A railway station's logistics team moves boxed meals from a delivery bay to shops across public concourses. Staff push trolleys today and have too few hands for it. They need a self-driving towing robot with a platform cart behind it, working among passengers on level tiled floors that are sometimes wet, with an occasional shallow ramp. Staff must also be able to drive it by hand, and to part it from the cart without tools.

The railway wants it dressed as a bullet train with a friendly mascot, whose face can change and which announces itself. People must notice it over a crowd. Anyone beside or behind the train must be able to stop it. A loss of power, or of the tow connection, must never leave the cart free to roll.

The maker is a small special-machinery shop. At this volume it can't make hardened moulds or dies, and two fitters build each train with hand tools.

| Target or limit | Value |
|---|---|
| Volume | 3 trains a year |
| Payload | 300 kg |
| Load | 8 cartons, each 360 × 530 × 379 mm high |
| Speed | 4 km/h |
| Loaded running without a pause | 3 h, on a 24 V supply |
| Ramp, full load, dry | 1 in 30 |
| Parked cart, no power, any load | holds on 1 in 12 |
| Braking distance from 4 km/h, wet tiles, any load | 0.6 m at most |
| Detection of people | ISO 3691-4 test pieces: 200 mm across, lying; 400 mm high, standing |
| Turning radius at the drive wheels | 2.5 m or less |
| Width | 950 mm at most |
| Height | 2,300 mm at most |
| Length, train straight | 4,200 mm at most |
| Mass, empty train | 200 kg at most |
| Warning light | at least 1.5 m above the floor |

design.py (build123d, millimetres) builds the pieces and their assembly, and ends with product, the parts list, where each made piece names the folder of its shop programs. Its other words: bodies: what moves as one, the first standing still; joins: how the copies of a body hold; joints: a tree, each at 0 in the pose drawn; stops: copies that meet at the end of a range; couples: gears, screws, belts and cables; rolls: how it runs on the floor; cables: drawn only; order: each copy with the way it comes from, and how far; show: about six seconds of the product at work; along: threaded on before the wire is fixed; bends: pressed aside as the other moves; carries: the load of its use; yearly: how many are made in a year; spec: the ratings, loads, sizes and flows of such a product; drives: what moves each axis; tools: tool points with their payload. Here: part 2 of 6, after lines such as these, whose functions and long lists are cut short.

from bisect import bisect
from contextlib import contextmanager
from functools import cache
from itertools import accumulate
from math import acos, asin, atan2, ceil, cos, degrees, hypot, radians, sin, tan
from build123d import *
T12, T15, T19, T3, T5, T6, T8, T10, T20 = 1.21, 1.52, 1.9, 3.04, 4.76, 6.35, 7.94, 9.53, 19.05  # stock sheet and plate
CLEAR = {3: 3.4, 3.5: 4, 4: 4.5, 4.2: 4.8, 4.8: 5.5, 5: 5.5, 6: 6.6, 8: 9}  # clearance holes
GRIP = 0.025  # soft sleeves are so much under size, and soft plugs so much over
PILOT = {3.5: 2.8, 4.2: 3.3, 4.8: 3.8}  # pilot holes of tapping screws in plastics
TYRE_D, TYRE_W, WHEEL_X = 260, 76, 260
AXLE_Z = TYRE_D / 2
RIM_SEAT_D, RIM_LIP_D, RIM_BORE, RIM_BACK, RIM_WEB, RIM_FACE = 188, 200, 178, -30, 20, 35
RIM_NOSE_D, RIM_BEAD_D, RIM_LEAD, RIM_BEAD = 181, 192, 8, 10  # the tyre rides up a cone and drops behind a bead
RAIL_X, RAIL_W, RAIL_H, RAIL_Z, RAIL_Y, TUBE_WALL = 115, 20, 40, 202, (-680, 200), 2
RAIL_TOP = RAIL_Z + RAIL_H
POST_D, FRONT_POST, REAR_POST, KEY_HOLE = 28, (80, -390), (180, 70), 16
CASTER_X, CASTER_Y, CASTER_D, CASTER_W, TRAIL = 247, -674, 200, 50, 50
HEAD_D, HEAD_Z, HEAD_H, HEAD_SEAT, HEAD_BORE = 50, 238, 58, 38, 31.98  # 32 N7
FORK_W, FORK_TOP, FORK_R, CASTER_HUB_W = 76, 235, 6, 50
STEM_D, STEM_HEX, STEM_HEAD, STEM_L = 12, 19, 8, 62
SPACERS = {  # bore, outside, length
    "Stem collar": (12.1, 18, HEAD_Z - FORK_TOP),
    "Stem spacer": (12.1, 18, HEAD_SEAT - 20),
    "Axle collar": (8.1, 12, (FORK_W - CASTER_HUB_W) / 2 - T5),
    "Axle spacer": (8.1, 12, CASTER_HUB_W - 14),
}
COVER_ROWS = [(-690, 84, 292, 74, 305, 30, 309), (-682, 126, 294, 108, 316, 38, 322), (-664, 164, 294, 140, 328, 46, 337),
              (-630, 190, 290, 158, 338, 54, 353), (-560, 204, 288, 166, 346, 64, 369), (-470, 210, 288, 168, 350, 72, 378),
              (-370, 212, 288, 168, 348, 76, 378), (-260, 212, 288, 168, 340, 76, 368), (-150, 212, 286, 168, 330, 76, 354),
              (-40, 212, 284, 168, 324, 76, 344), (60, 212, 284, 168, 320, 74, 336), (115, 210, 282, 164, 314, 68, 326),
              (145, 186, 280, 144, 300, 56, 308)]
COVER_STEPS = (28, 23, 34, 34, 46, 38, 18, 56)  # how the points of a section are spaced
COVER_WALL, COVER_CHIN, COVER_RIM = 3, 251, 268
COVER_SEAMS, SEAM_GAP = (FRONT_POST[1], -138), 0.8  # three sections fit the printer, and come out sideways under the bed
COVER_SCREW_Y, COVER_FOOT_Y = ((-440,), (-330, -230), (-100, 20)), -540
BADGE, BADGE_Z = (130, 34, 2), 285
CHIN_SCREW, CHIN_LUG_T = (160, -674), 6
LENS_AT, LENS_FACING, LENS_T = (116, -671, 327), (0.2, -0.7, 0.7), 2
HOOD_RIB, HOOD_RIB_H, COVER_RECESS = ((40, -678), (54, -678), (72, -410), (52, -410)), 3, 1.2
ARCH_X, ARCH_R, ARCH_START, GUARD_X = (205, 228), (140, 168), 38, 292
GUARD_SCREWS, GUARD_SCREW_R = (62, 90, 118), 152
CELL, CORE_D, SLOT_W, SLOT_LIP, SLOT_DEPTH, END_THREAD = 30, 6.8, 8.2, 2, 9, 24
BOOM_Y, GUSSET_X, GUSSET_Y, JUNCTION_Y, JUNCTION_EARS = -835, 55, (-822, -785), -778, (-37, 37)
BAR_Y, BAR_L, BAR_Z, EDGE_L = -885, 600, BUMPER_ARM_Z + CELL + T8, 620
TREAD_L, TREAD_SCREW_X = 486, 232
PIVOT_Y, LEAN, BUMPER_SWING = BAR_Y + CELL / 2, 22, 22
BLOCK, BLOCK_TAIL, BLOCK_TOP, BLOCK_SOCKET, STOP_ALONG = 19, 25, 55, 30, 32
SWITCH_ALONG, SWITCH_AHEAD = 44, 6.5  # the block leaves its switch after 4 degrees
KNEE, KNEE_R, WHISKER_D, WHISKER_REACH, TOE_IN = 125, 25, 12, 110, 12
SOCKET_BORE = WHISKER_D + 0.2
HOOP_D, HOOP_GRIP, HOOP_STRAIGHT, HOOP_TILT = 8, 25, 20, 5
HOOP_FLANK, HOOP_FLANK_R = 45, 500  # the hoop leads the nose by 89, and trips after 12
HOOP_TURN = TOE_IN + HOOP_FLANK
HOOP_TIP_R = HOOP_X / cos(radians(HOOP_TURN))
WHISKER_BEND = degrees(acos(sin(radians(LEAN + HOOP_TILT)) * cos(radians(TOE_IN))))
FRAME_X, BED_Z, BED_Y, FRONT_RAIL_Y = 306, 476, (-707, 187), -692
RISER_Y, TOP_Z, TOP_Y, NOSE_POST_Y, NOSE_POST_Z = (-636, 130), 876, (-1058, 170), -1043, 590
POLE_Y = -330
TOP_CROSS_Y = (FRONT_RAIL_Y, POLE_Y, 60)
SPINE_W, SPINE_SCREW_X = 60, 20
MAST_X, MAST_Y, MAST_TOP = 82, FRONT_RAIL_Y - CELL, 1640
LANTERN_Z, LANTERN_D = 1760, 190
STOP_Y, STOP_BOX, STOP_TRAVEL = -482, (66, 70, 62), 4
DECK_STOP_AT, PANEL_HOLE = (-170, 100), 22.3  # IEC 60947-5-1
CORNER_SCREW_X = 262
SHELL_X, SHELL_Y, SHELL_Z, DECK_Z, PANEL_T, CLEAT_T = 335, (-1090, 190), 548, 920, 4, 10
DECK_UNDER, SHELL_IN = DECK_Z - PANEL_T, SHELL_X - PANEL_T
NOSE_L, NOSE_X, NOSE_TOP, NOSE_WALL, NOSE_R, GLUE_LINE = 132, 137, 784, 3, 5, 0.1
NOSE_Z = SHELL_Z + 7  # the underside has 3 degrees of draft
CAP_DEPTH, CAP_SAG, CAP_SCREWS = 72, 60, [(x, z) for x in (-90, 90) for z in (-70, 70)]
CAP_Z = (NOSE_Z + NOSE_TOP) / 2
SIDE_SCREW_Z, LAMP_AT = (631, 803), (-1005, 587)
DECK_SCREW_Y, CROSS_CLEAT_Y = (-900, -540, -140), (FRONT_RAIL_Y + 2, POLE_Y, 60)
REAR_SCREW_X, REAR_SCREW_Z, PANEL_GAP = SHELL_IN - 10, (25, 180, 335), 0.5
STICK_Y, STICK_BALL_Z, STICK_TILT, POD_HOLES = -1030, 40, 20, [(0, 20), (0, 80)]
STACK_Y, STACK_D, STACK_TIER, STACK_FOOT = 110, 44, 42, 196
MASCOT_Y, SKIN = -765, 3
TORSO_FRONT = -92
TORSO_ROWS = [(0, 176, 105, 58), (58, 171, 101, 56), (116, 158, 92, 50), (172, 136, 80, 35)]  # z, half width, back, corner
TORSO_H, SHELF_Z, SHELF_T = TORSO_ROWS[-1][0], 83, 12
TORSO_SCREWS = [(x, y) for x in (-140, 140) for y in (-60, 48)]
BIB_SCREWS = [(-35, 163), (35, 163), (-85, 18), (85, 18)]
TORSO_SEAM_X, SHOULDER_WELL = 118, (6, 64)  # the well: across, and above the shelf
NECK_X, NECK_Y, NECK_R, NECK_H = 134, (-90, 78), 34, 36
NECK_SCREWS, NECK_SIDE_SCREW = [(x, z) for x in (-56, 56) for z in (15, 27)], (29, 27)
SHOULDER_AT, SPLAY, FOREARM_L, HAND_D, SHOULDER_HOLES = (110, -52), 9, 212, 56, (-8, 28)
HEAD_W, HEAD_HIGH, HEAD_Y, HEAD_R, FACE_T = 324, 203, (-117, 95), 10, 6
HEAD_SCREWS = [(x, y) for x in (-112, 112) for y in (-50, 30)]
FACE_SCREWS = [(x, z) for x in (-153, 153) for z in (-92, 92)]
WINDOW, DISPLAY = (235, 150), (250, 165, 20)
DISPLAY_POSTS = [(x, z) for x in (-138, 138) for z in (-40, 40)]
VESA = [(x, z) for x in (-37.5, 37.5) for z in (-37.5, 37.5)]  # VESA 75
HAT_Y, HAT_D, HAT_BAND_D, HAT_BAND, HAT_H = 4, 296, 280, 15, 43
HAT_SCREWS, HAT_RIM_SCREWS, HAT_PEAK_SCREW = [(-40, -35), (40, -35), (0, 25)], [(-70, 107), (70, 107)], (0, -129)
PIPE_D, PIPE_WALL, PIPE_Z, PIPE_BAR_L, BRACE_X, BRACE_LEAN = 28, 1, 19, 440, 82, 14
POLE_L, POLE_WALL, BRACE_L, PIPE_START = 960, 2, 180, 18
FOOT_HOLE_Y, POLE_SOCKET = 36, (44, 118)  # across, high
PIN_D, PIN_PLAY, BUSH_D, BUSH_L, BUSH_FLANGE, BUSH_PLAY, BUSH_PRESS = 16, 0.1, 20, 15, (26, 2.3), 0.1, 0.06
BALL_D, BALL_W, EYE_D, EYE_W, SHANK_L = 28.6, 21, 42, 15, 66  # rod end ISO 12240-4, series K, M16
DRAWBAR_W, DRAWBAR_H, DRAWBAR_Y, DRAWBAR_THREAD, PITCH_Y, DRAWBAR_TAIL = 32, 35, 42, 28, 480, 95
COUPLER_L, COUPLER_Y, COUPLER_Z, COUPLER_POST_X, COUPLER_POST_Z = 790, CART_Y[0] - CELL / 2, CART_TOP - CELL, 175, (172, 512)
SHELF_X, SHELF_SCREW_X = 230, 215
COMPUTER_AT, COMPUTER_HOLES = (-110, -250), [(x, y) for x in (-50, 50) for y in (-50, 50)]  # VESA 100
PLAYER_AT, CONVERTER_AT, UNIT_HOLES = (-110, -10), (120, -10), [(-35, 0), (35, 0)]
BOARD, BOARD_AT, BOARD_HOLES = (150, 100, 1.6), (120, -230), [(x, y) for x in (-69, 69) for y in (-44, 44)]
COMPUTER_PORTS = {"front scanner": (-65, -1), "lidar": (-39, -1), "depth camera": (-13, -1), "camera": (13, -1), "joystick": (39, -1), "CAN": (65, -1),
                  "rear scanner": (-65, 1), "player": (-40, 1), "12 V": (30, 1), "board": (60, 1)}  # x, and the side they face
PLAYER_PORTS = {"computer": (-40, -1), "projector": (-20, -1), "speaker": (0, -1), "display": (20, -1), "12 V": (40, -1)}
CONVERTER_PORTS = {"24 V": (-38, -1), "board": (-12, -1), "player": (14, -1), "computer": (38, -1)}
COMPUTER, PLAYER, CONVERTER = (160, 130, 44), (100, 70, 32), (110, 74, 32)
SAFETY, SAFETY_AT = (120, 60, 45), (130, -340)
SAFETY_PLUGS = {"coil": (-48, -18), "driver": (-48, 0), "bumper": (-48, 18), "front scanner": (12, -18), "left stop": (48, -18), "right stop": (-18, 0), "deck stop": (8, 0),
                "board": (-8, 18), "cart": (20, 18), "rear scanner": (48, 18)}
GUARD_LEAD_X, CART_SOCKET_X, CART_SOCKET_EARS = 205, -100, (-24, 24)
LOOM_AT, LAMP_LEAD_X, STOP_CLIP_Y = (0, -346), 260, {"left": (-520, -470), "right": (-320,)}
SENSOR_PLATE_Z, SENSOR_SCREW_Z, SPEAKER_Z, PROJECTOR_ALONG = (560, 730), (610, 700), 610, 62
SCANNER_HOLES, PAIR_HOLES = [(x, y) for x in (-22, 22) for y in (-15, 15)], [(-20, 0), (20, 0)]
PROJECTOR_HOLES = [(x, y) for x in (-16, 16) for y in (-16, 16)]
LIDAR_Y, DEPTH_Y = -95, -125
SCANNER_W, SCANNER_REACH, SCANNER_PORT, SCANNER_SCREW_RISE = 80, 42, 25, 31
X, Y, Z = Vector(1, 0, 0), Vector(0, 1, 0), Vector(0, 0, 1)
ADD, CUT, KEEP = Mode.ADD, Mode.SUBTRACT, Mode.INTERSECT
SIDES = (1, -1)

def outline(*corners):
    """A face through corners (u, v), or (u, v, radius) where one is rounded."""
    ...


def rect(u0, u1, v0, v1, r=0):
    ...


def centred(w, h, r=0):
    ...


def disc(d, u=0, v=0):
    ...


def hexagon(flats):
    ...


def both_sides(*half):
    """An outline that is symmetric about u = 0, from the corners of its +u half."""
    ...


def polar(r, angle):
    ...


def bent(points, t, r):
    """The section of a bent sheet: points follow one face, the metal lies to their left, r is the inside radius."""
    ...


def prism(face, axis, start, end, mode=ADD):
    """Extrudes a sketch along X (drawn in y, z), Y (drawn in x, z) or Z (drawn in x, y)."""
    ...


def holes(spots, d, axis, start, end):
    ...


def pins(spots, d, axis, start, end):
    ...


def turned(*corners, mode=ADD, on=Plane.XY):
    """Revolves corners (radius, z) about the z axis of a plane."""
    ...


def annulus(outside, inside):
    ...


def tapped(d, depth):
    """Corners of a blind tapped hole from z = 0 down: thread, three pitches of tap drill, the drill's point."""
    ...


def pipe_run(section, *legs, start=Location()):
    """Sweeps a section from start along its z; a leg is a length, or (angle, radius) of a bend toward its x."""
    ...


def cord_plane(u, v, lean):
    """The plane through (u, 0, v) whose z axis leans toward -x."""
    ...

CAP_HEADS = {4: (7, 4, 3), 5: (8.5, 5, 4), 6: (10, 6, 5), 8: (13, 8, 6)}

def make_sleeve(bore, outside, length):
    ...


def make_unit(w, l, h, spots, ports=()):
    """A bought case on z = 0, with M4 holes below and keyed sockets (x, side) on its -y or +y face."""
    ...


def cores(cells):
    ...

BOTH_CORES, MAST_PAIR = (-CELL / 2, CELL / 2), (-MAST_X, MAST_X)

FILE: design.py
def make_tyre():
    r, half, seat, bead, lip = TYRE_D / 2, TYRE_W / 2, (1 - GRIP) * RIM_SEAT_D / 2, RIM_BEAD_D / 2 + 0.5, RIM_LIP_D / 2 + 0.5
    with BuildPart() as p:
        turned((seat, RIM_BACK + RIM_BEAD), (bead, RIM_BACK + RIM_BEAD), (bead, RIM_BACK), (lip, -half + 2), (r - 14, -half, 20), (r, -half + 6, 12), (r, half - 6, 12), (r - 14, half, 20),
               (lip, RIM_FACE), (lip, RIM_FACE - 4), (seat + 2, RIM_FACE - 4), (seat, RIM_FACE - 7))
        for z in (-13, 0, 13):
            turned((r - 2.5, z - 1.5), (r + 1, z - 1.5), (r + 1, z + 1.5), (r - 2.5, z + 1.5), mode=CUT)
    return p.part


# ---------------------------------------------------------------- casters

FORK_DROP = FORK_TOP - CASTER_D / 2
FORK_SEAM = 34  # the blades are butt-welded to the crown


def fork_side():
    """Seen along the axle, from the top of the crown."""
    return outline((-28, 1), (-28, -40, 20), (TRAIL - 12, -FORK_DROP - 16, 14), (TRAIL + 20, -FORK_DROP - 16, 14), (TRAIL + 12, -50, 30), (42, -30, 20), (42, 1))


def make_fork_crown():
    half = FORK_W / 2
    with BuildPart() as p:
        prism(bent([(half, -FORK_SEAM), (half, 0), (-half, 0), (-half, -FORK_SEAM)], T5, FORK_R), Y, -40, 90)
        prism(fork_side(), X, -half, half, KEEP)
        holes([(0, 0)], STEM_D + 0.2, Z, -T5, 0)
    return p.part


def make_fork_blade():
    with BuildPart() as p:
        prism(fork_side(), Z, 0, T5)
        prism(rect(-40, 90, -FORK_SEAM, 2), Z, 0, T5, CUT)
        prism(outline((-2, -44, 7), (30, -44, 7), (42, -118, 6)), Z, 0, T5, CUT)
        holes([(TRAIL, -FORK_DROP)], 8.2, Z, 0, T5)
    return p.part


STEM_THREAD = 18
STEM_PROFILE = [(STEM_D / 2, 0), (STEM_D / 2, STEM_L - 1), (STEM_D / 2 - 1, STEM_L)]


def make_stem():
    """z = 0 is the face under its head."""
    with BuildPart() as p:
        prism(hexagon(STEM_HEX), Z, -STEM_HEAD, 0)
        turned((0, 0), *STEM_PROFILE, (0, STEM_L))
    return p.part


def make_stem_collar():
    return make_sleeve(*SPACERS["Stem collar"])


def make_stem_spacer():
    return make_sleeve(*SPACERS["Stem spacer"])


def make_axle_collar():
    return make_sleeve(*SPACERS["Axle collar"])


def make_axle_spacer():
    return make_sleeve(*SPACERS["Axle spacer"])


def make_caster_cap():
    with BuildPart() as p:
        turned((14, -5), (16, -5), (16 * (1 + GRIP), -4), (16 * (1 + GRIP), 0), (HEAD_D / 2, 0), (HEAD_D / 2, 5, 4), (0, 6), (0, 3), (14, 3))
    return p.part


def make_caster_core():
    half, seat = CASTER_HUB_W / 2, 10.97
    with BuildPart() as p:
        turned((seat, -half), (18, -half), (20, -6), (66, -4), (68, -20), (74, -20), (74, 20), (68, 20), (66, 4), (20, 6), (18, half), (seat, half),
               (seat, half - 7), (9.5, half - 7), (9.5, 7 - half), (seat, 7 - half))
    return p.part


def make_caster_tyre():
    r, half = CASTER_D / 2, CASTER_W / 2
    with BuildPart() as p:
        turned((74, -20), (80, -half, 4), (r, -half + 2, 16), (r, half - 2, 16), (80, half, 4), (74, 20))
        for z in (-5, 5):
            turned((r - 2, z - 1), (r + 1, z - 1), (r + 1, z + 1), (r - 2, z + 1), mode=CUT)
    return p.part


# ---------------------------------------------------------------- base cover

def evenly(rows, count):
    """Rows of sizes with their corners smoothed, at even steps in the first two sizes: a loft through uneven sections bulges."""
    def mix(a, b, f):
        return [u + (v - u) * f for u, v in zip(a, b)]
    for _ in range(3):
        rows = [rows[0], *[mix(a, b, f) for a, b in zip(rows, rows[1:]) for f in (0.25, 0.75)], rows[-1]]
    run = [0, *accumulate(hypot(b[0] - a[0], b[1] - a[1]) for a, b in zip(rows, rows[1:]))]
    spots = [(bisect(run, s) - 1, s) for s in (run[-1] * k / (count - 1) for k in range(count - 1))]
    return [mix(rows[i], rows[i + 1], (s - run[i]) / (run[i + 1] - run[i])) for i, s in spots] + [rows[-1]]


@cache
def cover_body(inset):
    """The cover's skin, or what lies so far inside it."""
    rows, sections = evenly(COVER_ROWS, 26), []
    for k, (y, half, belt, shoulder_x, shoulder_z, hood, top) in enumerate(rows):
        before, after = rows[max(k - 1, 0)], rows[min(k + 1, len(rows) - 1)]
        flare = atan2(after[1] - before[1], after[0] - before[0])
        shift = inset * (1 if k == 0 else -1 if k == len(rows) - 1 else sin(flare))
        w, low, drop = half - inset * cos(flare), COVER_CHIN - 12 - inset, 1.1 * inset
        side = [(w - 12, low), (w - 1, belt - 22), (w - 1, belt - drop / 3), ((w + shoulder_x) / 2 + 2 - drop / 3, (belt + shoulder_z) / 2 + 2 - drop), (shoulder_x - drop / 2, shoulder_z - drop),
                ((shoulder_x + hood) / 2, (shoulder_z + top) / 2 + 1 - drop), (hood + 10, top - 7 - drop), (hood - 6, top - 1 - drop)]
        points = [Vector(x, y + shift, z) for x, z in [*side, (0, top - drop), *[(-x, z) for x, z in side[::-1]]]]
        steps = list(accumulate((0, *COVER_STEPS, *COVER_STEPS[::-1])))
        sections.append(Wire([Edge.make_spline(points, parameters=steps), Edge.make_line(points[-1], points[0])]))
    return Solid.make_loft(sections)


def cover_section(front, back, screw_ys, foot_ys=()):
    """A length of the shell, on screw wells and feet that stand on the rails."""
    wells, feet = ([(s * RAIL_X, y) for s in SIDES for y in ys] for ys in (screw_ys, foot_ys))
    legs = [disc(18, *well) for well in wells] + [disc(10, *foot) for foot in feet]
    prism(outline((-700, COVER_CHIN), (-650, COVER_CHIN), (-590, COVER_RIM), (200, COVER_RIM), (200, 400), (-700, 400)), X, -300, 300)
    prism(rect(-300, 300, front + SEAM_GAP / 2, back - SEAM_GAP / 2), Z, 200, 400, KEEP)
    add(cover_body(0), mode=KEEP)
    add(cover_body(COVER_WALL) - prism(legs, Z, 200, 400, Mode.PRIVATE), mode=CUT)
    prism(legs, Z, RAIL_TOP, COVER_RIM)
    holes(wells, 12, Z, RAIL_TOP + 4, 400)
    holes(wells, CLEAR[4.8], Z, RAIL_TOP, RAIL_TOP + 4)
    holes([(s * FRONT_POST[0], FRONT_POST[1]) for s in SIDES], POST_D + 3, Z, 300, 400)


def notch(x, y, wide, mouth):
    """A round-ended slot about (x, y) that is open at y = mouth."""
    holes([(x, y)], wide, Z, 250, 400)
    prism(rect(x - wide / 2, x + wide / 2, *sorted((y, mouth))), Z, 250, 400, CUT)


def make_front_cover():
    with BuildPart() as p:
        cover_section(-700, COVER_SEAMS[0], COVER_SCREW_Y[0], [COVER_FOOT_Y])
        for s in SIDES:
            prism(outline(*[(s * x, y) for x, y in ((120, -642), (260, -708), (260, -652), (120, -586))]), Z, 240, RAIL_TOP + RAIL_H + 3, CUT)  # room for the caster arm
            rib = prism(outline(*[(s * x, y, 5) for x, y in HOOD_RIB]), Z, 310, 400, Mode.PRIVATE)
            add((rib & Pos(0, 0, HOOD_RIB_H) * cover_body(0)) - cover_body(COVER_RECESS))
            recess = prism(outline(*[(s * x, z, 4) for x, z in ((76, 258), (150, 258), (150, 286), (92, 286))]), Y, -700, -650, Mode.PRIVATE)
            add(recess - cover_body(COVER_RECESS), mode=CUT)
            u, v = CHIN_SCREW
            prism(outline(*[(s * (u + x), v + y, r) for x, y, r in ((8, -8, 7), (8, 8, 7), (-24, 18, 2), (-36, 2, 2))]), Z, RAIL_TOP + T5, RAIL_TOP + T5 + CHIN_LUG_T)
            holes([(s * u, v)], CLEAR[5], Z, RAIL_TOP, RAIL_TOP + T5 + CHIN_LUG_T)
    return p.part


def make_middle_cover():
    with BuildPart() as p:
        cover_section(*COVER_SEAMS, COVER_SCREW_Y[1])
        notch(*LOOM_AT, 44, COVER_SEAMS[0])
    return p.part


GUARD_SPOTS = [(-u, v) for u, v in (polar(GUARD_SCREW_R, a) for a in GUARD_SCREWS)]


def arch(section, side=1, mode=ADD):
    """Turns a section (x, radius) over the top of a drive wheel, about x through the origin."""
    face = Plane.XZ * outline(*[(side * c[0], *c[1:]) for c in section])
    return revolve(face.rotate(Axis.X, ARCH_START - 90), Axis.X, 180 - 2 * ARCH_START, mode=mode)


def make_rear_cover():
    (x0, x1), (r0, r1) = ARCH_X, ARCH_R
    with BuildPart() as p:
        cover_section(COVER_SEAMS[1], 200, COVER_SCREW_Y[2])
        for s in SIDES:
            add(Pos(0, 0, AXLE_Z) * arch([(x1 - 4, r0), (x1, r0), (x1, r1), (x0 - 8, r1 + 5), (x0 - 8, r1 + 1), (x1 - 4, r1 - 4)], s, Mode.PRIVATE))
            holes([(y, AXLE_Z + z) for y, z in GUARD_SPOTS], CLEAR[3.5], X, s * (x1 - 4), s * x1)
            holes([(y, AXLE_Z + z) for y, z in GUARD_SPOTS], 10, X, s * (x0 - 20), s * (x1 - 4))
            notch(s * REAR_POST[0], REAR_POST[1], POST_D + 3, 200)
    return p.part


def make_mudguard():
    """About the axle; x = 0 lies on the cover's arch."""
    wide, (r0, r1) = GUARD_X - ARCH_X[1], ARCH_R
    with BuildPart() as p:
        arch([(0, r0 + 4), (3, r0 + 4), (3, r1 - 3), (wide - 16, r1 - 5, 17), (wide - 3, r0 + 5), (wide, r0 + 6), (wide - 14, r1 - 2, 20), (0, r1)])
        pins(GUARD_SPOTS, 10, X, 0, 12)
        holes(GUARD_SPOTS, PILOT[3.5], X, 0, 12)
    return p.part


def lens(side):
    """A reflector that lies on the hood's corner."""
    centre, facing = (Vector(side * x, y, z) for x, y, z in (LENS_AT, LENS_FACING))
    seat = Plane(centre, x_dir=Z.cross(facing), z_dir=facing)
    with BuildPart() as p:
        extrude(seat * outline(*[(side * u, v, 3) for u, v in ((-34, -12), (36, -14), (32, 13), (-28, 20))]), 20, both=True)
        add(Pos(seat.z_dir * LENS_T) * cover_body(0), mode=KEEP)
        add(cover_body(0), mode=CUT)
    return p.part


def make_left_lens():
    return lens(1)


def make_right_lens():
    return lens(-1)


def make_badge():
    with BuildPart() as p:
        prism(centred(*BADGE[:2], 4), Z, 0, T15)
    return p.part


# ---------------------------------------------------------------- bumper

def on_block(along, ahead, lean=LEAN):
    """(y, z) from the bumper's pivot of a point on its block."""
    c, s = polar(1, lean)
    return -along * s - ahead * c, along * c - ahead * s


STOP_GAP = (BLOCK + CAP_HEADS[5][0]) / 2
BUMPER_STOPS = [on_block(STOP_ALONG, STOP_GAP), on_block(STOP_ALONG, -STOP_GAP, LEAN - BUMPER_SWING)]
SWITCH_SPOT = on_block(SWITCH_ALONG, SWITCH_AHEAD)


def make_bumper_cheek():
    with BuildPart() as p:
        prism(outline((-45, -15, 3), (15, -15, 3), (26, 22, 5), (26, 42, 5), (-5, 54, 5), (-28, 54, 5), (-45, 15, 3)), Z, 0, T5)
        holes([(0, 0), (-CELL, 0)], 8.2, Z, 0, T5)
        holes(BUMPER_STOPS, 5, Z, 0, T5)
        holes([SWITCH_SPOT], 8, Z, 0, T5)
    return p.part


BAR_SPOTS, BOOM_SPOTS = [(s * GUSSET_X, BAR_Y + y) for s in SIDES for y in BOTH_CORES], [(x, y) for x in BOTH_CORES for y in GUSSET_Y]


def make_bumper_gusset():
    """Lies on the boom and under the bar."""
    with BuildPart() as p:
        prism(both_sides((GUSSET_X + 14, BAR_Y - CELL + 3, 6), (GUSSET_X + 14, BAR_Y + CELL, 10), (CELL, GUSSET_Y[1] + 12, 6)), Z, 0, T8)
        holes(BAR_SPOTS + BOOM_SPOTS, CLEAR[6], Z, 0, T8)
    return p.part


def make_tread_plate():
    with BuildPart() as p:
        prism(centred(TREAD_L, 2 * CELL, 5), Z, 0, T3)
        holes([(s * TREAD_SCREW_X, -CELL / 2) for s in SIDES], CLEAR[6], Z, 0, T3)
    return p.part


def make_safety_edge():
    """y = 0 is the bar's front face; its foot sits in the slot."""
    with BuildPart() as p:
        prism(outline((0, 13), (-24, 11, 8), (-24, -11, 8), (0, -13)), X, -EDGE_L / 2, EDGE_L / 2)
        prism(outline((0, -4), (SLOT_LIP, -4), (SLOT_LIP, -7.5), (5, -7.5), (5, 7.5), (SLOT_LIP, 7.5), (SLOT_LIP, 4), (0, 4)), X, 2 - BAR_L / 2, BAR_L / 2 - 2)
    return p.part


def make_bumper_block():
    """Along z from its pivot."""
    with BuildPart() as p:
        prism(centred(BLOCK, BLOCK), Z, -BLOCK_TAIL, BLOCK_TOP)
        holes([(0, 0)], 10.1, X, -BLOCK, BLOCK)
        turned((0, 0), (SOCKET_BORE / 2, 0), (SOCKET_BORE / 2, -BLOCK_SOCKET - 2), (0, -BLOCK_SOCKET - 2 - SOCKET_BORE / 2 / tan(radians(59))), mode=CUT, on=Plane((0, 0, BLOCK_TOP)))
        holes([(0, BLOCK_TOP - 10)], 4, Y, 0, BLOCK)
    return p.part


WHISKER_SETBACK = KNEE_R * tan(radians(WHISKER_BEND / 2))
WHISKER_LEGS = (KNEE - BLOCK_TOP + BLOCK_SOCKET - WHISKER_SETBACK, (WHISKER_BEND, KNEE_R), WHISKER_REACH - WHISKER_SETBACK)
HOOP_SIDE = (HOOP_GRIP + HOOP_STRAIGHT, (HOOP_FLANK, HOOP_FLANK_R))
HOOP_LEGS = (*HOOP_SIDE, (180 - 2 * HOOP_TURN, HOOP_TIP_R), *HOOP_SIDE[::-1])


def make_bumper_arm():
    with BuildPart() as p:
        pipe_run(annulus(WHISKER_D, HOOP_D), *WHISKER_LEGS)
    return p.part


def make_hoop():
    """A springy rod, from one end along z; it bends toward x."""
    with BuildPart() as p:
        pipe_run(disc(HOOP_D), *HOOP_LEGS)
    return p.part


def make_shoulder_screw():
    """ISO 7379, 10 x 20 with M8; z = 0 is its shoulder."""
    with BuildPart() as p:
        turned((0, -16), (4, -16), (4, 0), (5, 0), (5, 20), (8, 20), (8, 26.3), (7.3, 27), (0, 27))
        prism(hexagon(5), Z, 23, 27, CUT)
    return p.part


def make_junction_box(sockets):
    """z = 0 lies on a profile, and x runs along it."""
    with BuildPart() as p:
        prism(centred(92, 26, 4), Z, 0, 4)
        prism(centred(56, 26, 3), Z, 4, 22)
        pins([(x, 0) for x in sockets], 9, Z, 22, 28)
        holes([(x, 0) for x in JUNCTION_EARS], CLEAR[6], Z, 0, 4)
    return p.part


def make_proximity_switch():
    with BuildPart() as p:
        turned((0, 0), (4, 0), (4, 26), (2.5, 32), (0, 32))
    return p.part


# ---------------------------------------------------------------- upper frame and electronics

def make_corner_guard():
    """The origin is the bed's front left corner, at half its height."""
    reach = CORNER_SCREW_X - FRAME_X - CELL / 2
    with BuildPart() as p:
        prism(outline((reach - 16, 0), (reach - 16, -4, 2), (10, -4, 8), (10, 48, 2), (0, 48), (0, 0)), Z, -CELL - 3, CELL + 3)
        holes([(reach, z) for z in BOTH_CORES], CLEAR[6], Y, -4, 0)
    return p.part


def make_end_cap(cells):
    with BuildPart() as p:
        prism(centred(cells * CELL, CELL, 2), Z, 0, 3)
        pins(cores(cells), CORE_D * (1 + GRIP), Z, -10, 0)
    return p.part


STOP_EARS, STOP_SIDE_Z = [(-STOP_BOX[1] / 2 - 9, CELL / 2), (STOP_BOX[1] / 2 + 9, -CELL / 2)], 34


def make_stop_box():
    """z = 0 lies on the rail, and x runs along it."""
    deep, long, high = STOP_BOX
    with BuildPart() as p:
        prism(centred(long + 36, high, 5), Z, 0, 4)
        prism(centred(long, high, 6), Z, 4, deep)
        prism(Face(rect(-high, high, 4, deep + 1).outer_wire(), [rect(0.8 - high / 2, high / 2 - 0.8, 4.8, deep - 0.8).outer_wire()]), X, 10 - long / 2, 11 - long / 2, CUT)  # the lid's seam
        holes([(y, z) for y in (-21, 21) for z in (14, deep - 10)], 7, X, -long / 2, 3 - long / 2)  # the lid's screws
        pins([(0, 0)], 30, Z, deep, deep + 5)
        holes([(0, 0)], 18.1, Z, deep - 14, deep + 5)
        holes([(0, 0)], 22, Z, deep - 14, deep - 7)
        holes(STOP_EARS, CLEAR[6], Z, 0, 4)
        pins([(0, STOP_SIDE_Z)], 20, X, -long / 2 - 14, -long / 2)  # cable gland
        pins([(0, STOP_SIDE_Z)], 32, Y, -high / 2 - 20, -high / 2)  # blanked conduit entry
    return p.part


def make_reset_button():
    with BuildPart() as p:
        turned((0, 0), (13, 0), (13, 4), (10, 4), (10, 8, 2), (0, 8))
    return p.part


def make_stop_button(stem):
    r = stem / 2
    with BuildPart() as p:
        turned((0, -10), (r + 1.8, -10), (r + 1.8, -7), (r, -7), (r, 5 + STOP_TRAVEL), (20, 5 + STOP_TRAVEL), (20, 20, 5), (0, 23))
    return p.part


def make_stop_switch():
    """z = 0 lies on the panel; its contacts lie in the threaded neck."""
    with BuildPart() as p:
        turned((0, -34), (10, -34), (10, -18), (11, -18), (11, 0), (15, 0), (15, 5), (6.05, 5), (6.05, -7), (8, -7), (8, -14), (0, -14))
    return p.part


SHELF_UNITS = {"Computer": (COMPUTER_AT, COMPUTER_HOLES), "Media player": (PLAYER_AT, UNIT_HOLES), "Converter": (CONVERTER_AT, UNIT_HOLES), "Safety controller": (SAFETY_AT, UNIT_HOLES)}


def make_electronics_plate():
    with BuildPart() as p:
        prism(rect(-SHELF_X, SHELF_X, FRONT_POST[1] - CELL / 2, REAR_POST[1] + CELL / 2, 6), Z, 0, T19)
        holes([(s * SHELF_SCREW_X, post[1]) for s in SIDES for post in (FRONT_POST, REAR_POST)], CLEAR[6], Z, 0, T19)
        holes([(s * x, y) for s in SIDES for x, y in (FRONT_POST, REAR_POST)], 16, Z, 0, T19)
        holes([(u + x, v + y) for (u, v), spots in SHELF_UNITS.values() for x, y in spots], CLEAR[4], Z, 0, T19)
        holes([(BOARD_AT[0] + x, BOARD_AT[1] + y) for x, y in BOARD_HOLES], 4.2, Z, 0, T19)
        holes([LOOM_AT], 44, Z, 0, T19)
        prism([rect(x - 75, x + 75, -160, -70, 10) for x in (-115, 115)], Z, 0, T19, CUT)  # air from below
    return p.part


def make_loom_grommet():
    with BuildPart() as p:
        turned((19, -2), (26, -2), (26, 0), (22, 0), (22, T19), (26, T19), (26, T19 + 2), (19, T19 + 2))
    return p.part


def make_computer():
    with BuildPart() as p:
        add(make_unit(*COMPUTER, COMPUTER_HOLES, COMPUTER_PORTS.values()))
        prism([rect(x - 1.5, x + 1.5, -60, 60) for x in range(-70, 71, 14)], Z, 44, 56)
    return p.part


def make_media_player():
    return make_unit(*PLAYER, UNIT_HOLES, PLAYER_PORTS.values())


def make_converter():
    return make_unit(*CONVERTER, UNIT_HOLES, CONVERTER_PORTS.values())


def make_safety_controller():
    with BuildPart() as p:
        add(make_unit(*SAFETY, UNIT_HOLES))
        prism([Pos(x, y) * centred(16, 12, 1) for x, y in SAFETY_PLUGS.values()], Z, SAFETY[2], SAFETY[2] + 10)
    return p.part


def make_cart_socket():
    """z = 0 lies on the rear cross rail, and x runs along it."""
    with BuildPart() as p:
        prism(centred(66, 26, 4), Z, 0, 4)
        pins([(0, 0)], 26, Z, 4, 30)
        pins([(0, 17)], 10, Y, 0, 18)  # cable gland
        holes([(0, 0)], 16, Z, 24, 30)
        holes([(x, 0) for x in CART_SOCKET_EARS], CLEAR[6], Z, 0, 4)
    return p.part


def make_cart_plug():
    with BuildPart() as p:
        turned((0, 24), (7.9, 24), (7.9, 30), (11, 30), (11, 50), (5, 62), (0, 62))
    return p.part


def make_stop_board():
    with BuildPart() as p:
        prism(centred(*BOARD[:2]), Z, 0, BOARD[2])
        holes(BOARD_HOLES, 3.2, Z, 0, BOARD[2])
    return p.part


PROJECTOR_PLANE = Plane((0, 0, SENSOR_PLATE_Z[1]), x_dir=X, z_dir=(0, -1, -1))  # y runs up its sloping flange


def make_sensor_plate():
    """y = 0 lies on the mast; the projector hangs under its sloping head."""
    low, high = SENSOR_PLATE_Z
    with BuildPart() as p:
        prism(bent([(0, low), (0, high), (-75, high + 75)], T3, 4), X, -100, 100)
        holes([(s * MAST_X, z) for s in SIDES for z in SENSOR_SCREW_Z], CLEAR[6], Y, -T3, 0)
        holes([(x, SPEAKER_Z) for x, _ in PAIR_HOLES], CLEAR[4], Y, -T3, 0)
        extrude([PROJECTOR_PLANE * disc(CLEAR[4], x, PROJECTOR_ALONG + y) for x, y in PROJECTOR_HOLES], T3, both=True, mode=CUT)
    return p.part


def make_scanner_bracket():
    """y = 0 lies on the back of the bumper's post, z = 0 is the scanner's seat."""
    with BuildPart() as p:
        prism(bent([(0, SCANNER_SCREW_RISE + 14), (0, 0), (SCANNER_REACH + 30, 0)], T3, 4), X, -SCANNER_W / 2, SCANNER_W / 2)
        holes([(x, SCANNER_SCREW_RISE) for x in BOTH_CORES], CLEAR[6], Y, 0, T3)
        holes([(x, y + SCANNER_REACH) for x, y in SCANNER_HOLES], CLEAR[4], Z, 0, T3)
    return p.part


def make_scanner():
    with BuildPart() as p:
        prism(centred(SCANNER_W, SCANNER_W, 8), Z, 0, 55)
        turned((0, 55), (36, 55), (31, 86), (34, 86), (34, 95, 3), (0, 95))
        holes(SCANNER_HOLES, 4, Z, 0, 9)
    return p.part


def make_speaker():
    with BuildPart() as p:
        prism(centred(90, 90, 8), Z, 0, 48)
        turned((0, 40), (14, 40), (38, 48), (0, 48), mode=CUT)
        holes(PAIR_HOLES, 4, Z, 0, 9)
    return p.part


def make_projector():
    with BuildPart() as p:
        turned((0, 0), (32, 0), (32, 70), (24, 76), (24, 104), (20, 104), (20, 100), (0, 100))
        holes(PROJECTOR_HOLES, 4, Z, 0, 9)
    return p.part


def make_mast_bridge():
    with BuildPart() as p:
        prism(both_sides((55, DEPTH_Y - 18, 10), (MAST_X + 20, -20, 10), (MAST_X + 20, 45, 10)), Z, 0, T5)
        holes([(x, 0) for x in MAST_PAIR], CLEAR[8], Z, 0, T5)
        holes([(x, y + LIDAR_Y + 25) for x, y in SCANNER_HOLES if y < 0] + [(x, DEPTH_Y) for x, _ in UNIT_HOLES] + [(x * 1.5, 0) for x, _ in PAIR_HOLES], CLEAR[4], Z, 0, T5)
        holes([(0, 0)], 16, Z, 0, T5)
    return p.part

def make_lidar():
    with BuildPart() as p:
        prism(centred(65, 65, 8), Z, 0, 30)
        turned((0, 30), (24, 30), (24, 56, 22), (0, 56))
        holes([(x, y) for x, y in SCANNER_HOLES if y > 0], 4, Z, 0, 9)
    return p.part


def make_depth_camera():
    with BuildPart() as p:
        prism(rect(-48, 48, 0, 26, 8), Y, -13, 13)
        holes([(x, 13) for x in (-30, 0, 30)], 10, Y, -13, -12)
        holes(UNIT_HOLES, 4, Z, 0, 9)
    return p.part


LANTERN_FOOT = LANTERN_Z - MAST_TOP - T5 - 85


def make_lantern_base():
    with BuildPart() as p:
        turned((5, -T5 - 1), (7.9, -T5 - 1), (7.9, 0), (44, 0), (44, LANTERN_FOOT), (14, LANTERN_FOOT), (14, LANTERN_FOOT + 60, 10), (0, LANTERN_FOOT + 60), (0, 12), (5, 12))
        holes([(x * 1.5, 0) for x, _ in PAIR_HOLES], 4, Z, 0, 9)
    return p.part


def make_lantern_globe():
    with BuildPart() as p:
        Sphere(LANTERN_D / 2)
        Sphere(LANTERN_D / 2 - 2, mode=CUT)
        prism(centred(200, 200), Z, -100, -85, CUT)
    return p.part


# ---------------------------------------------------------------- shell

SHELL_HIGH = DECK_UNDER - SHELL_Z
POLE_SPOTS, BRACE_SPOTS = ([(x, POLE_Y + s * FOOT_HOLE_Y) for x in xs for s in SIDES] for xs in ((0,), (-BRACE_X, BRACE_X)))
POLE_CABLE_AT, POD_CABLE_AT = (44, POLE_Y + 30), (0, STICK_Y + 50)
SPINE_Y, SPINE_SPOTS = (POLE_Y - 50, STACK_Y + 25), [(s * SPINE_SCREW_X, y) for s in SIDES for y in TOP_CROSS_Y[1:]]
CROSS_CLEAT_X = (SPINE_W / 2 + 2, 2 * FRAME_X - SHELL_IN)


def make_spine():
    """Lies on two cross rails, and takes the bending of the pole and the stack light off the deck."""
    with BuildPart() as p:
        prism(centred(SPINE_W, CLEAT_T), Y, *SPINE_Y)
        holes(POLE_SPOTS + SPINE_SPOTS, 6, Z, -CLEAT_T, CLEAT_T)
        holes([(0, STACK_Y)], 16.5, Z, -CLEAT_T, CLEAT_T)
    return p.part


def make_side_panel():
    """Drawn in the robot's y and z."""
    with BuildPart() as p:
        prism(rect(*SHELL_Y, SHELL_Z, DECK_UNDER), Z, 0, PANEL_T)
        holes([(NOSE_POST_Y, z) for z in SIDE_SCREW_Z], 8.2, Z, 0, PANEL_T)
        holes([LAMP_AT], PANEL_HOLE, Z, 0, PANEL_T)
    return p.part


def make_rear_panel():
    """The hatch to the electronics."""
    with BuildPart() as p:
        prism(rect(PANEL_GAP - SHELL_IN, SHELL_IN - PANEL_GAP, 0, SHELL_HIGH - PANEL_GAP), Z, 0, PANEL_T)
        holes([(s * REAR_SCREW_X, z) for s in SIDES for z in REAR_SCREW_Z], CLEAR[4.2], Z, 0, PANEL_T)
    return p.part


def make_deck():
    with BuildPart() as p:
        prism(rect(-SHELL_X, SHELL_X, *SHELL_Y), Z, 0, PANEL_T)
        prism(rect(-MAST_X - 20, MAST_X + 20, MAST_Y - 50, MAST_Y + 20, 5), Z, 0, PANEL_T, CUT)
        holes([(x, MASCOT_Y + y) for x, y in TORSO_SCREWS] + BRACE_SPOTS, CLEAR[4.2], Z, 0, PANEL_T)
        holes(POLE_SPOTS, 8.4, Z, 0, PANEL_T)
        holes([(x, STICK_Y + y) for x, y in POD_HOLES], CLEAR[4], Z, 0, PANEL_T)
        holes([POLE_CABLE_AT, POD_CABLE_AT], 12, Z, 0, PANEL_T)
        holes([(0, STACK_Y)], 16.5, Z, 0, PANEL_T)
        holes([DECK_STOP_AT], PANEL_HOLE, Z, 0, PANEL_T)
        holes([(s * FRAME_X, y) for s in SIDES for y in DECK_SCREW_Y], 13, Z, 0, PANEL_T)
    return p.part


def make_bulkhead():
    with BuildPart() as p:
        prism(rect(-SHELL_IN, SHELL_IN, 0, SHELL_HIGH), Z, 0, CLEAT_T)
        prism(rect(25 - SHELL_IN, SHELL_IN - 25, 25, SHELL_HIGH - 25, 20), Z, 0, CLEAT_T, CUT)
    return p.part


def make_deck_cleat():
    """x = 0 lies over the top rail's middle."""
    reach = SHELL_IN - FRAME_X
    with BuildPart() as p:
        prism(rect(-reach, reach, SHELL_Y[0] + CLEAT_T, SHELL_Y[1] - PANEL_T), Z, 0, CLEAT_T)
        holes([(0, y) for y in DECK_SCREW_Y], 8.2, Z, 0, CLEAT_T)
    return p.part


def make_cross_cleat():
    with BuildPart() as p:
        prism(rect(*CROSS_CLEAT_X, -10, 10), Z, 0, CLEAT_T)
    return p.part


def make_corner_cleat():
    with BuildPart() as p:
        prism(rect(-10, 10, 0, SHELL_HIGH - CLEAT_T), Z, 0, CLEAT_T)
        holes([(0, z) for z in REAR_SCREW_Z], PILOT[4.2], Z, 0, CLEAT_T)
    return p.part


def make_side_pad():
    with BuildPart() as p:
        prism(rect(-15, 15, SIDE_SCREW_Z[0] - 15, SIDE_SCREW_Z[1] + 15, 3), Z, 0, CLEAT_T)
        holes([(0, z) for z in SIDE_SCREW_Z], 8.2, Z, 0, CLEAT_T)
    return p.part


def nose_body(inset, past=0):
    """The nose, or what lies so far inside it, along +z from the shell's front; y = 0 is the cap's middle."""
    def section(z):
        ends = []
        for base, tip, way in ((SHELL_X, NOSE_X, -1), (SHELL_Z - CAP_Z, NOSE_Z - CAP_Z, 1), (DECK_Z - CAP_Z, NOSE_TOP - CAP_Z, -1)):
            slope = (tip - base) / NOSE_L
            ends.append(base + slope * z + way * inset * hypot(1, slope))
        return Plane.XY.offset(z) * rect(-ends[0], ends[0], ends[1], ends[2])
    solid = Solid.make_loft([section(z).outer_wire() for z in (-past, NOSE_L - inset)], ruled=True)
    return solid.fillet(NOSE_R + NOSE_WALL - inset, [e for e in solid.edges() if e.center().Z > 1 - past])


def make_nose():
    with BuildPart() as p:
        add(nose_body(0))
        add(nose_body(NOSE_WALL, 1), mode=CUT)
        holes(CAP_SCREWS, CLEAR[4.2], Z, NOSE_L - 2 * NOSE_WALL, NOSE_L)
    return p.part


def cap_body(inset):
    """A cushion that is fullest below its middle."""
    rows = [(0, 1, 10), (0.27, 0.985, 24), (0.53, 0.93, 46), (0.74, 0.8, 60), (0.89, 0.59, 56), (0.97, 0.34, 36), (1, 0.14, 15)]  # depth, size, corner
    w, h = 2 * NOSE_X - 2 * inset, NOSE_TOP - NOSE_Z - 2 * inset
    return Solid.make_loft([(Pos(0, -CAP_SAG * (1 - size), depth * (CAP_DEPTH - inset)) * centred(w * size, h * size, r)).outer_wire() for depth, size, r in rows])


def make_nose_cap():
    with BuildPart() as p:
        add(cap_body(0))
        add(cap_body(SKIN), mode=CUT)
        for x, y in CAP_SCREWS:
            add(Solid.make_cylinder(6, CAP_DEPTH, Plane((x, y, 0))) & cap_body(1))
        holes(CAP_SCREWS, PILOT[4.2], Z, 0, 16)
    return p.part


def make_lamp_body():
    with BuildPart() as p:
        turned((0, -26), (11, -26), (11, 0), (25, 0), (24, 5, 2), (0, 5))
    return p.part


def make_lamp_lens():
    with BuildPart() as p:
        turned((0, 5), (18, 5), (18, 12), (15.5, 12), (15, 21, 6), (0, 21))
    return p.part


POD_SIDE = [(-42, 0), (92, 0), (122, 46, 6), (108, 67, 5), (38, 42, 20), (-38, 38, 6)]
KEYPAD_SLOPE = degrees(atan2(POD_SIDE[3][1] - POD_SIDE[4][1], POD_SIDE[3][0] - POD_SIDE[4][0]))


def make_joystick_pod():
    with BuildPart() as p:
        prism(outline(*POD_SIDE), X, -40, 40)
        prism(both_sides((33, -42, 16), (40, 60, 60), (37, 122, 14)), Z, 0, 70, KEEP)
        turned((0, STICK_BALL_Z - 20), (8, STICK_BALL_Z - 20), (8, STICK_BALL_Z - 8), (26, STICK_BALL_Z - 6), (28, STICK_BALL_Z + 5), (0, STICK_BALL_Z + 5), mode=CUT)
        pins([(0, 0)], 20, Z, STICK_BALL_Z - 20, STICK_BALL_Z + 1)
        with Locations((0, 0, STICK_BALL_Z)):
            Sphere(8.05, mode=CUT)
        holes(POD_HOLES, 4, Z, 0, 9)
    return p.part


def make_keypad():
    with BuildPart() as p:
        prism(centred(58, 54, 10), Z, 0, 1)
        prism([centred(36, 8, 3), Pos(0, 15) * centred(14, 9, 3), Pos(-14, -15) * centred(14, 9, 3), Pos(14, -15) * centred(14, 9, 3)], Z, 1, 2.5)
    return p.part


def make_joystick():
    """The stick with its boot, from the middle of its ball."""
    with BuildPart() as p:
        Sphere(8)
        turned((0, 4), (4, 4), (4, 8), (22, 8), (24, 10), (16, 14), (24, 18), (16, 22), (23, 26), (14, 32), (9, 40), (9, 71, 8), (0, 71))
    return p.part


def make_stack_pole():
    with BuildPart() as p:
        turned((5, -22), (8, -22), (8, 0), (20, 0), (20, 4), (8.5, 8), (8.5, STACK_FOOT - 40), (5, STACK_FOOT - 40))
    return p.part


def make_stack_base():
    with BuildPart() as p:
        turned((0, 0), (15, 0), (STACK_D / 2, 24), (STACK_D / 2, 40), (0, 40))
    return p.part


def make_stack_tier():
    r = STACK_D / 2
    with BuildPart() as p:
        turned((0, 0), (r - 1, 0), (r, 1), (r, STACK_TIER - 1), (r - 1, STACK_TIER), (0, STACK_TIER))
    return p.part


def make_stack_cap():
    with BuildPart() as p:
        turned((0, 0), (STACK_D / 2, 0), (STACK_D / 2, 5, 2), (0, 5))
    return p.part


# ---------------------------------------------------------------- mascot

MAST_SPOTS = [(x, MAST_Y - MASCOT_Y) for x in MAST_PAIR]


def mast_holes(shift=0):
    return [Pos(x, y - shift) * centred(CELL + 2, CELL + 2, 2) for x, y in MAST_SPOTS]


def neck_plan(inset):
    return rect(inset - NECK_X, NECK_X - inset, NECK_Y[0] + inset, NECK_Y[1] - inset, NECK_R - inset)


@cache
def torso_body(inset):
    return Solid.make_loft([(Plane.XY.offset(z) * rect(inset - half, half - inset, TORSO_FRONT + inset, back - inset, r - inset)).outer_wire() for z, half, back, r in TORSO_ROWS])


def shoulder_at(side):
    return Pos(side * SHOULDER_AT[0], SHOULDER_AT[1], SHELF_Z) * Rot(0, 0, side * SPLAY)


def shoulder_spots():
    return [tuple((shoulder_at(s) * Pos(0, y)).position)[:2] for s in SIDES for y in SHOULDER_HOLES]


def arm_pocket(side, grown, mode):
    """The recess that an arm stands in."""
    corners = ((78 - grown, SHELF_Z - grown), (200, SHELF_Z - grown), (200, TORSO_H - 6 + grown), (50 - grown, TORSO_H - 6 + grown))
    return prism(outline(*[(side * x, z, 4) for x, z in corners]), Y, TORSO_FRONT - 5, 6 + grown, mode)


def make_torso():
    with BuildPart() as p:
        add(torso_body(0))
        add(torso_body(SKIN), mode=CUT)
        add(prism(centred(400, 400), Z, TORSO_H - 4, TORSO_H, Mode.PRIVATE) & torso_body(1))
        for s in SIDES:
            add(arm_pocket(s, SKIN, Mode.PRIVATE) & torso_body(1))
            add(prism(rect(*sorted((s * 80, s * 200)), TORSO_FRONT, 6 + SKIN), Z, SHELF_Z - SHELF_T, SHELF_Z, Mode.PRIVATE) & torso_body(1))
            arm_pocket(s, 0, CUT)
            add(prism(Pos(s * TORSO_SEAM_X, TORSO_FRONT) * centred(SEAM_GAP, 20), Z, 0, SHELF_Z, Mode.PRIVATE) - torso_body(SEAM_GAP), mode=CUT)
        prism(neck_plan(SKIN + 0.3), Z, TORSO_H, TORSO_H + NECK_H - 4)
        prism(neck_plan(SKIN + 10.3), Z, TORSO_H, TORSO_H + NECK_H, CUT)
        holes([(NECK_SIDE_SCREW[0], TORSO_H + NECK_SIDE_SCREW[1])], PILOT[3.5], X, -NECK_X, NECK_X)
        prism(both_sides((40, -70, 8), (40, 14, 4), (MAST_X + 17, 14, 3), (MAST_X + 17, 62, 3)), Z, TORSO_H - 5, TORSO_H + 1, CUT)
        for x, y in TORSO_SCREWS:
            add(prism(rect(x - 7 if x > 0 else -200, 200 if x > 0 else x + 7, y - 7, y + 7), Z, 0, 16, Mode.PRIVATE) & torso_body(1))
        holes(TORSO_SCREWS, PILOT[4.2], Z, 0, 16)
        pins(BIB_SCREWS, 9, Y, TORSO_FRONT + 1, TORSO_FRONT + 12)
        holes(BIB_SCREWS, PILOT[3.5], Y, TORSO_FRONT - 1, TORSO_FRONT + 12)
        holes([(x, TORSO_H + z) for x, z in NECK_SCREWS], PILOT[3.5], Y, NECK_Y[0], NECK_Y[0] + 16)
        holes(shoulder_spots(), CLEAR[4.8], Z, SHELF_Z - SHELF_T - 1, SHELF_Z + 1)
    return p.part


def make_bib():
    """y = 0 lies on the torso."""
    def bulge(depth):
        return Face(Wire([Edge.make_three_point_arc((-120, 6 - depth), (0, -depth - 6), (120, 6 - depth)), Edge.make_line((120, 6 - depth), (120, 9)),
                          Edge.make_line((120, 9), (-120, 9)), Edge.make_line((-120, 9), (-120, 6 - depth))]))
    with BuildPart() as p:
        prism(both_sides((100, 3, 10), (104, 45, 40), (72, 92, 60), (46, TORSO_H - 2, 3)), Y, -20, 0)
        prism(bulge(7), Z, 0, TORSO_H, KEEP)
        add(prism(both_sides((70, 30, 6), (62, 85, 20), (42, 150, 6)), Y, -20, 0, Mode.PRIVATE) & prism(bulge(4), Z, 0, TORSO_H, Mode.PRIVATE), mode=CUT)
        holes(BIB_SCREWS, CLEAR[3.5], Y, -20, 0)
        holes(BIB_SCREWS, 7.5, Y, -20, -3)
    return p.part


def make_mascot_arm():
    """z = 0 lies on the torso's shelf; the arm points along -y."""
    axis = Plane((0, 0, 35), x_dir=X, z_dir=-Y)
    wrist = FOREARM_L - 20
    with BuildPart() as p:
        prism(outline((-24, 0), (46, 0), (46, 40, 10), (24, 72, 6), (-24, 72, 6)), X, -23, 23)
        turned((0, 24), (22, 24), (32, 50, 50), (30, 115, 400), (22, wrist), (0, wrist), on=axis)
        with Locations((0, -FOREARM_L, 35)):
            Sphere(HAND_D / 2, rotation=(90, 0, 0))
            Sphere(HAND_D / 2 - SKIN, rotation=(90, 0, 0), mode=CUT)
        turned((0, -46), (10, -46), (10, 26), (19, 28), (29, 52, 47), (27, 115, 400), (18, wrist + 6), (0, wrist + 6), mode=CUT, on=axis)
        prism(outline((6, 12), (32, 12), (32, 44), (6, 56)), X, -23, 23, CUT)
        holes([(0, SHOULDER_WELL[1])], SHOULDER_WELL[0], Y, -24, -18)
        holes([(0, y) for y in SHOULDER_HOLES], PILOT[4.8], Z, 0, 12)
    return p.part


def make_neck():
    with BuildPart() as p:
        prism(neck_plan(0), Z, 0, NECK_H)
        prism(neck_plan(SKIN), Z, 0, NECK_H - SKIN, CUT)
        prism(rect(-MAST_X - 17, MAST_X + 17, -62, 62, 3), Z, 0, NECK_H, CUT)
        holes(HEAD_SCREWS, CLEAR[3.5], Z, 0, NECK_H)
        holes(NECK_SCREWS, CLEAR[3.5], Y, NECK_Y[0], NECK_Y[0] + SKIN)
        holes([NECK_SIDE_SCREW], CLEAR[3.5], X, -NECK_X, NECK_X)
    return p.part


def make_head():
    """z = 0 is its middle; it is open toward the face."""
    front, top = HEAD_Y[0] + FACE_T, HEAD_HIGH / 2
    with BuildPart() as p:
        prism(centred(HEAD_W, HEAD_HIGH, HEAD_R), Y, front, HEAD_Y[1])
        fillet(p.edges().group_by(Axis.Y)[-1], HEAD_R - 4)
        prism(centred(HEAD_W - 2 * SKIN, HEAD_HIGH - 2 * SKIN, HEAD_R - SKIN), Y, front, HEAD_Y[1] - SKIN - 1, CUT)
        pins(FACE_SCREWS, 15, Y, front, front + 16)
        holes(FACE_SCREWS, PILOT[3.5], Y, front, front + 16)
        pins(HEAD_SCREWS, 10, Z, -top, 12 - top)
        holes(HEAD_SCREWS, PILOT[3.5], Z, -top, 12 - top)
        prism(rect(-MAST_X - 17, MAST_X + 17, -62, 62, 3), Z, -top, SKIN - top, CUT)
        prism(mast_holes(), Z, top - SKIN, top, CUT)
        holes([(x, HAT_Y + y) for x, y in HAT_SCREWS], CLEAR[3.5], Z, top - SKIN, top)
    return p.part


def make_face():
    """z = 0 is its back, and z points out of the head."""
    with BuildPart() as p:
        prism(centred(HEAD_W, HEAD_HIGH, HEAD_R), Z, 0, FACE_T)
        fillet(p.edges().group_by(Axis.Z)[-1], 3)
        prism(centred(*WINDOW, 12), Z, 0, FACE_T, CUT)
        pins(DISPLAY_POSTS, 11, Z, -2 - DISPLAY[2], 0)
        holes(DISPLAY_POSTS, PILOT[3.5], Z, -2 - DISPLAY[2], -8)
        holes(FACE_SCREWS, CLEAR[3.5], Z, 0, FACE_T)
        holes(FACE_SCREWS, 7.2, Z, 3, FACE_T)
    return p.part


def make_window():
    with BuildPart() as p:
        prism(centred(*DISPLAY[:2], 4), Z, 0, 2)
    return p.part


def make_display():
    with BuildPart() as p:
        prism(centred(*DISPLAY[:2], 4), Z, 0, DISPLAY[2])
        holes(VESA, 4, Z, 0, 9)
    return p.part


def make_display_plate():
    with BuildPart() as p:
        prism(centred(294, 100, 6), Z, 0, T15)
        prism([Pos(s * 88, 0) * centred(70, 64, 8) for s in SIDES] + [centred(50, 50, 8)], Z, 0, T15, CUT)
        holes(DISPLAY_POSTS, CLEAR[3.5], Z, 0, T15)
        holes(VESA, CLEAR[4], Z, 0, T15)
    return p.part


def make_hat_base():
    with BuildPart() as p:
        pins([(0, 0)], HAT_BAND_D, Z, 0, SKIN)
        prism(mast_holes(HAT_Y), Z, 0, SKIN, CUT)
        holes([*HAT_SCREWS, *HAT_RIM_SCREWS, HAT_PEAK_SCREW], CLEAR[3.5], Z, 0, SKIN)
    return p.part


def make_hat():
    r, band = HAT_D / 2, HAT_BAND_D / 2
    with BuildPart() as p:
        turned((band - SKIN, SKIN), (band, SKIN), (band, HAT_BAND), (r, HAT_BAND + 1, 7), (r, HAT_H - 2, 14), (0, HAT_H + 2), (0, HAT_H - 1), (r - SKIN, HAT_H - 5, 11),
               (r - SKIN, HAT_BAND + 4, 4), (band - SKIN, HAT_BAND + 3))
        pins([*HAT_SCREWS, *HAT_RIM_SCREWS, HAT_PEAK_SCREW], 10, Z, SKIN, HAT_H - 3)
        pins(HAT_SCREWS, 10, Z, HAT_H - 3, HAT_H - 0.5)
        holes([*HAT_SCREWS, *HAT_RIM_SCREWS, HAT_PEAK_SCREW], PILOT[3.5], Z, SKIN, SKIN + 14)
        prism(mast_holes(HAT_Y), Z, 0, HAT_H + 3, CUT)
    return p.part


# ---------------------------------------------------------------- pipe frame

SOCKET_D, SLEEVE_D = PIPE_D + 0.4, PIPE_D + 7
FORK_ALONG = PIPE_START + BRACE_L


def make_pole():
    return make_sleeve(PIPE_D - 2 * POLE_WALL, PIPE_D, POLE_L)


def make_brace():
    return make_sleeve(PIPE_D - 2 * PIPE_WALL, PIPE_D, BRACE_L)


def make_cross_pipe():
    return make_sleeve(PIPE_D - 2 * PIPE_WALL, PIPE_D, PIPE_BAR_L)


def pipe_socket(lean, across, high):
    """A sleeve on the cross bar, with a socket that leans toward -x."""
    socket = cord_plane(0, PIPE_Z, lean)
    pins([(0, PIPE_Z)], SLEEVE_D + 1, X, -22, 22)
    turned((0, 0), (across / 2, 0), (across / 2, high), (0, high), on=socket)
    turned((0, PIPE_START), (SOCKET_D / 2, PIPE_START), (SOCKET_D / 2, high + 1), (0, high + 1), mode=CUT, on=socket)
    holes([(0, PIPE_Z)], SOCKET_D, X, -30, 30)


FOOT_HOLES = [(0, s * FOOT_HOLE_Y) for s in SIDES]


def make_pole_foot():
    with BuildPart() as p:
        prism(centred(56, 2 * FOOT_HOLE_Y + 20, 8), Z, 0, CLEAT_T)
        prism(both_sides((28, CLEAT_T), (20, PIPE_Z + 32)), X, -23, 23)
        pipe_socket(0, *POLE_SOCKET)
        holes(FOOT_HOLES, 8.4, Z, 0, CLEAT_T)
    return p.part


def make_brace_foot():
    with BuildPart() as p:
        prism(centred(44, 2 * FOOT_HOLE_Y + 16, 8), Z, 0, 5)
        pins(FOOT_HOLES, 12, Z, 5, 14)
        pipe_socket(BRACE_LEAN, SLEEVE_D, PIPE_START + 30)
        holes(FOOT_HOLES, PILOT[4.2], Z, 0, 14)
    return p.part


def make_pipe_fork():
    """Joins both braces to the pole; z = 0 is the cross bar's axis."""
    sockets = [cord_plane(s * BRACE_X, 0, s * BRACE_LEAN) for s in SIDES]
    with BuildPart() as p:
        pins([(0, 0)], SLEEVE_D + 1, Z, FORK_ALONG - 30, FORK_ALONG + 60)
        for socket in sockets:
            turned((0, FORK_ALONG - 25), (SLEEVE_D / 2, FORK_ALONG - 25), (SLEEVE_D / 2, FORK_ALONG + 20), (8, FORK_ALONG + 62), (0, FORK_ALONG + 62), on=socket)
        for socket in sockets:
            turned((0, FORK_ALONG - 26), (SOCKET_D / 2, FORK_ALONG - 26), (SOCKET_D / 2, FORK_ALONG), (0, FORK_ALONG), mode=CUT, on=socket)
        holes([(0, 0)], SOCKET_D, Z, 0, 400)
    return p.part


def make_pipe_cap():
    r = (1 - GRIP) * PIPE_D / 2
    with BuildPart() as p:
        turned((r, -16), (PIPE_D / 2 + 3, -16), (PIPE_D / 2 + 3, 8, 7), (0, 8), (0, 0), (r, 0))
    return p.part


def make_camera_mount():
    with BuildPart() as p:
        turned((0, -25), (PIPE_D / 2 - POLE_WALL - 0.15, -25), (PIPE_D / 2 - POLE_WALL - 0.15, 0), (16, 0), (16, 8), (3.175, 8), (3.175, 14), (0, 14))  # 1/4-20 stud
    return p.part


def make_camera():
    with BuildPart() as p:
        prism(centred(46, 26, 10), Z, 0, 120)
        for s in SIDES:
            turned((0, 13), (13, 13), (11, 20, 8), (0, 20), on=Plane((0, 0, 98), x_dir=X, z_dir=s * Y))
        holes([(0, 0)], 6.35, Z, 0, 8)
    return p.part


# ---------------------------------------------------------------- hitch

PIN_R, CLIP_WIRE, CLIP_HOLE, CLIP_DROP = (PIN_D - PIN_PLAY) / 2, 3, 3.5, T6 + RAIL_H + T10 + 6  # the clip hangs 4 clear of the jaw, however that is welded
PIN_PROFILE = [(5, -CLIP_DROP - 16), (PIN_R, -CLIP_DROP - 7), (PIN_R, 0), (13, 0), (13, 5), (7, 5), (7, 20), (13, 20), (13, 27), (12, 28)]
PITCH_SHAFT_L = 2 * COUPLER_POST_X + CELL
PITCH_SPACER_L = COUPLER_POST_X - (CELL + DRAWBAR_W) / 2 - BUSH_FLANGE[1] - 0.7


def make_rod_end():
    """From the middle of its ball along +y."""
    with BuildPart() as p:
        pins([(0, 0)], EYE_D, Z, -EYE_W / 2, EYE_W / 2)
        turned((0, 16), (EYE_W / 2 - 1, 16), (8, 26), (8, SHANK_L - 1.5), (6.5, SHANK_L), (0, SHANK_L), on=Plane((0, 0, 0), x_dir=X, z_dir=Y))
        Sphere(BALL_D / 2 + 0.03, mode=CUT)
    return p.part


def make_rod_end_ball():
    with BuildPart() as p:
        Sphere(BALL_D / 2)
        prism(annulus(2 * BALL_D, PIN_D), Z, -BALL_W / 2, BALL_W / 2, KEEP)
    return p.part


def make_drawbar():
    """y is measured from the hitch pin. With a ball in front and a hinge behind, tug and cart pitch and roll each on its own wheels."""
    with BuildPart() as p:
        prism(centred(DRAWBAR_W, DRAWBAR_H), Y, DRAWBAR_Y, PITCH_Y + DRAWBAR_TAIL)
        turned(*tapped(16, DRAWBAR_THREAD), mode=CUT, on=Plane((0, DRAWBAR_Y, 0), x_dir=X, z_dir=-Y))
        holes([(PITCH_Y, 0)], BUSH_D, X, -DRAWBAR_W, DRAWBAR_W)
    return p.part


def make_bush():
    """z = 0 is the face under its flange."""
    (across, thick), bore, r = BUSH_FLANGE, (PIN_D + BUSH_PLAY) / 2, (BUSH_D + BUSH_PRESS) / 2
    with BuildPart() as p:
        turned((bore, -BUSH_L), (BUSH_D / 2 - 0.5, -BUSH_L), (r, 1 - BUSH_L), (r, 0), (across / 2, 0), (across / 2, thick), (bore + 0.5, thick), (bore, thick - 0.5))
    return p.part
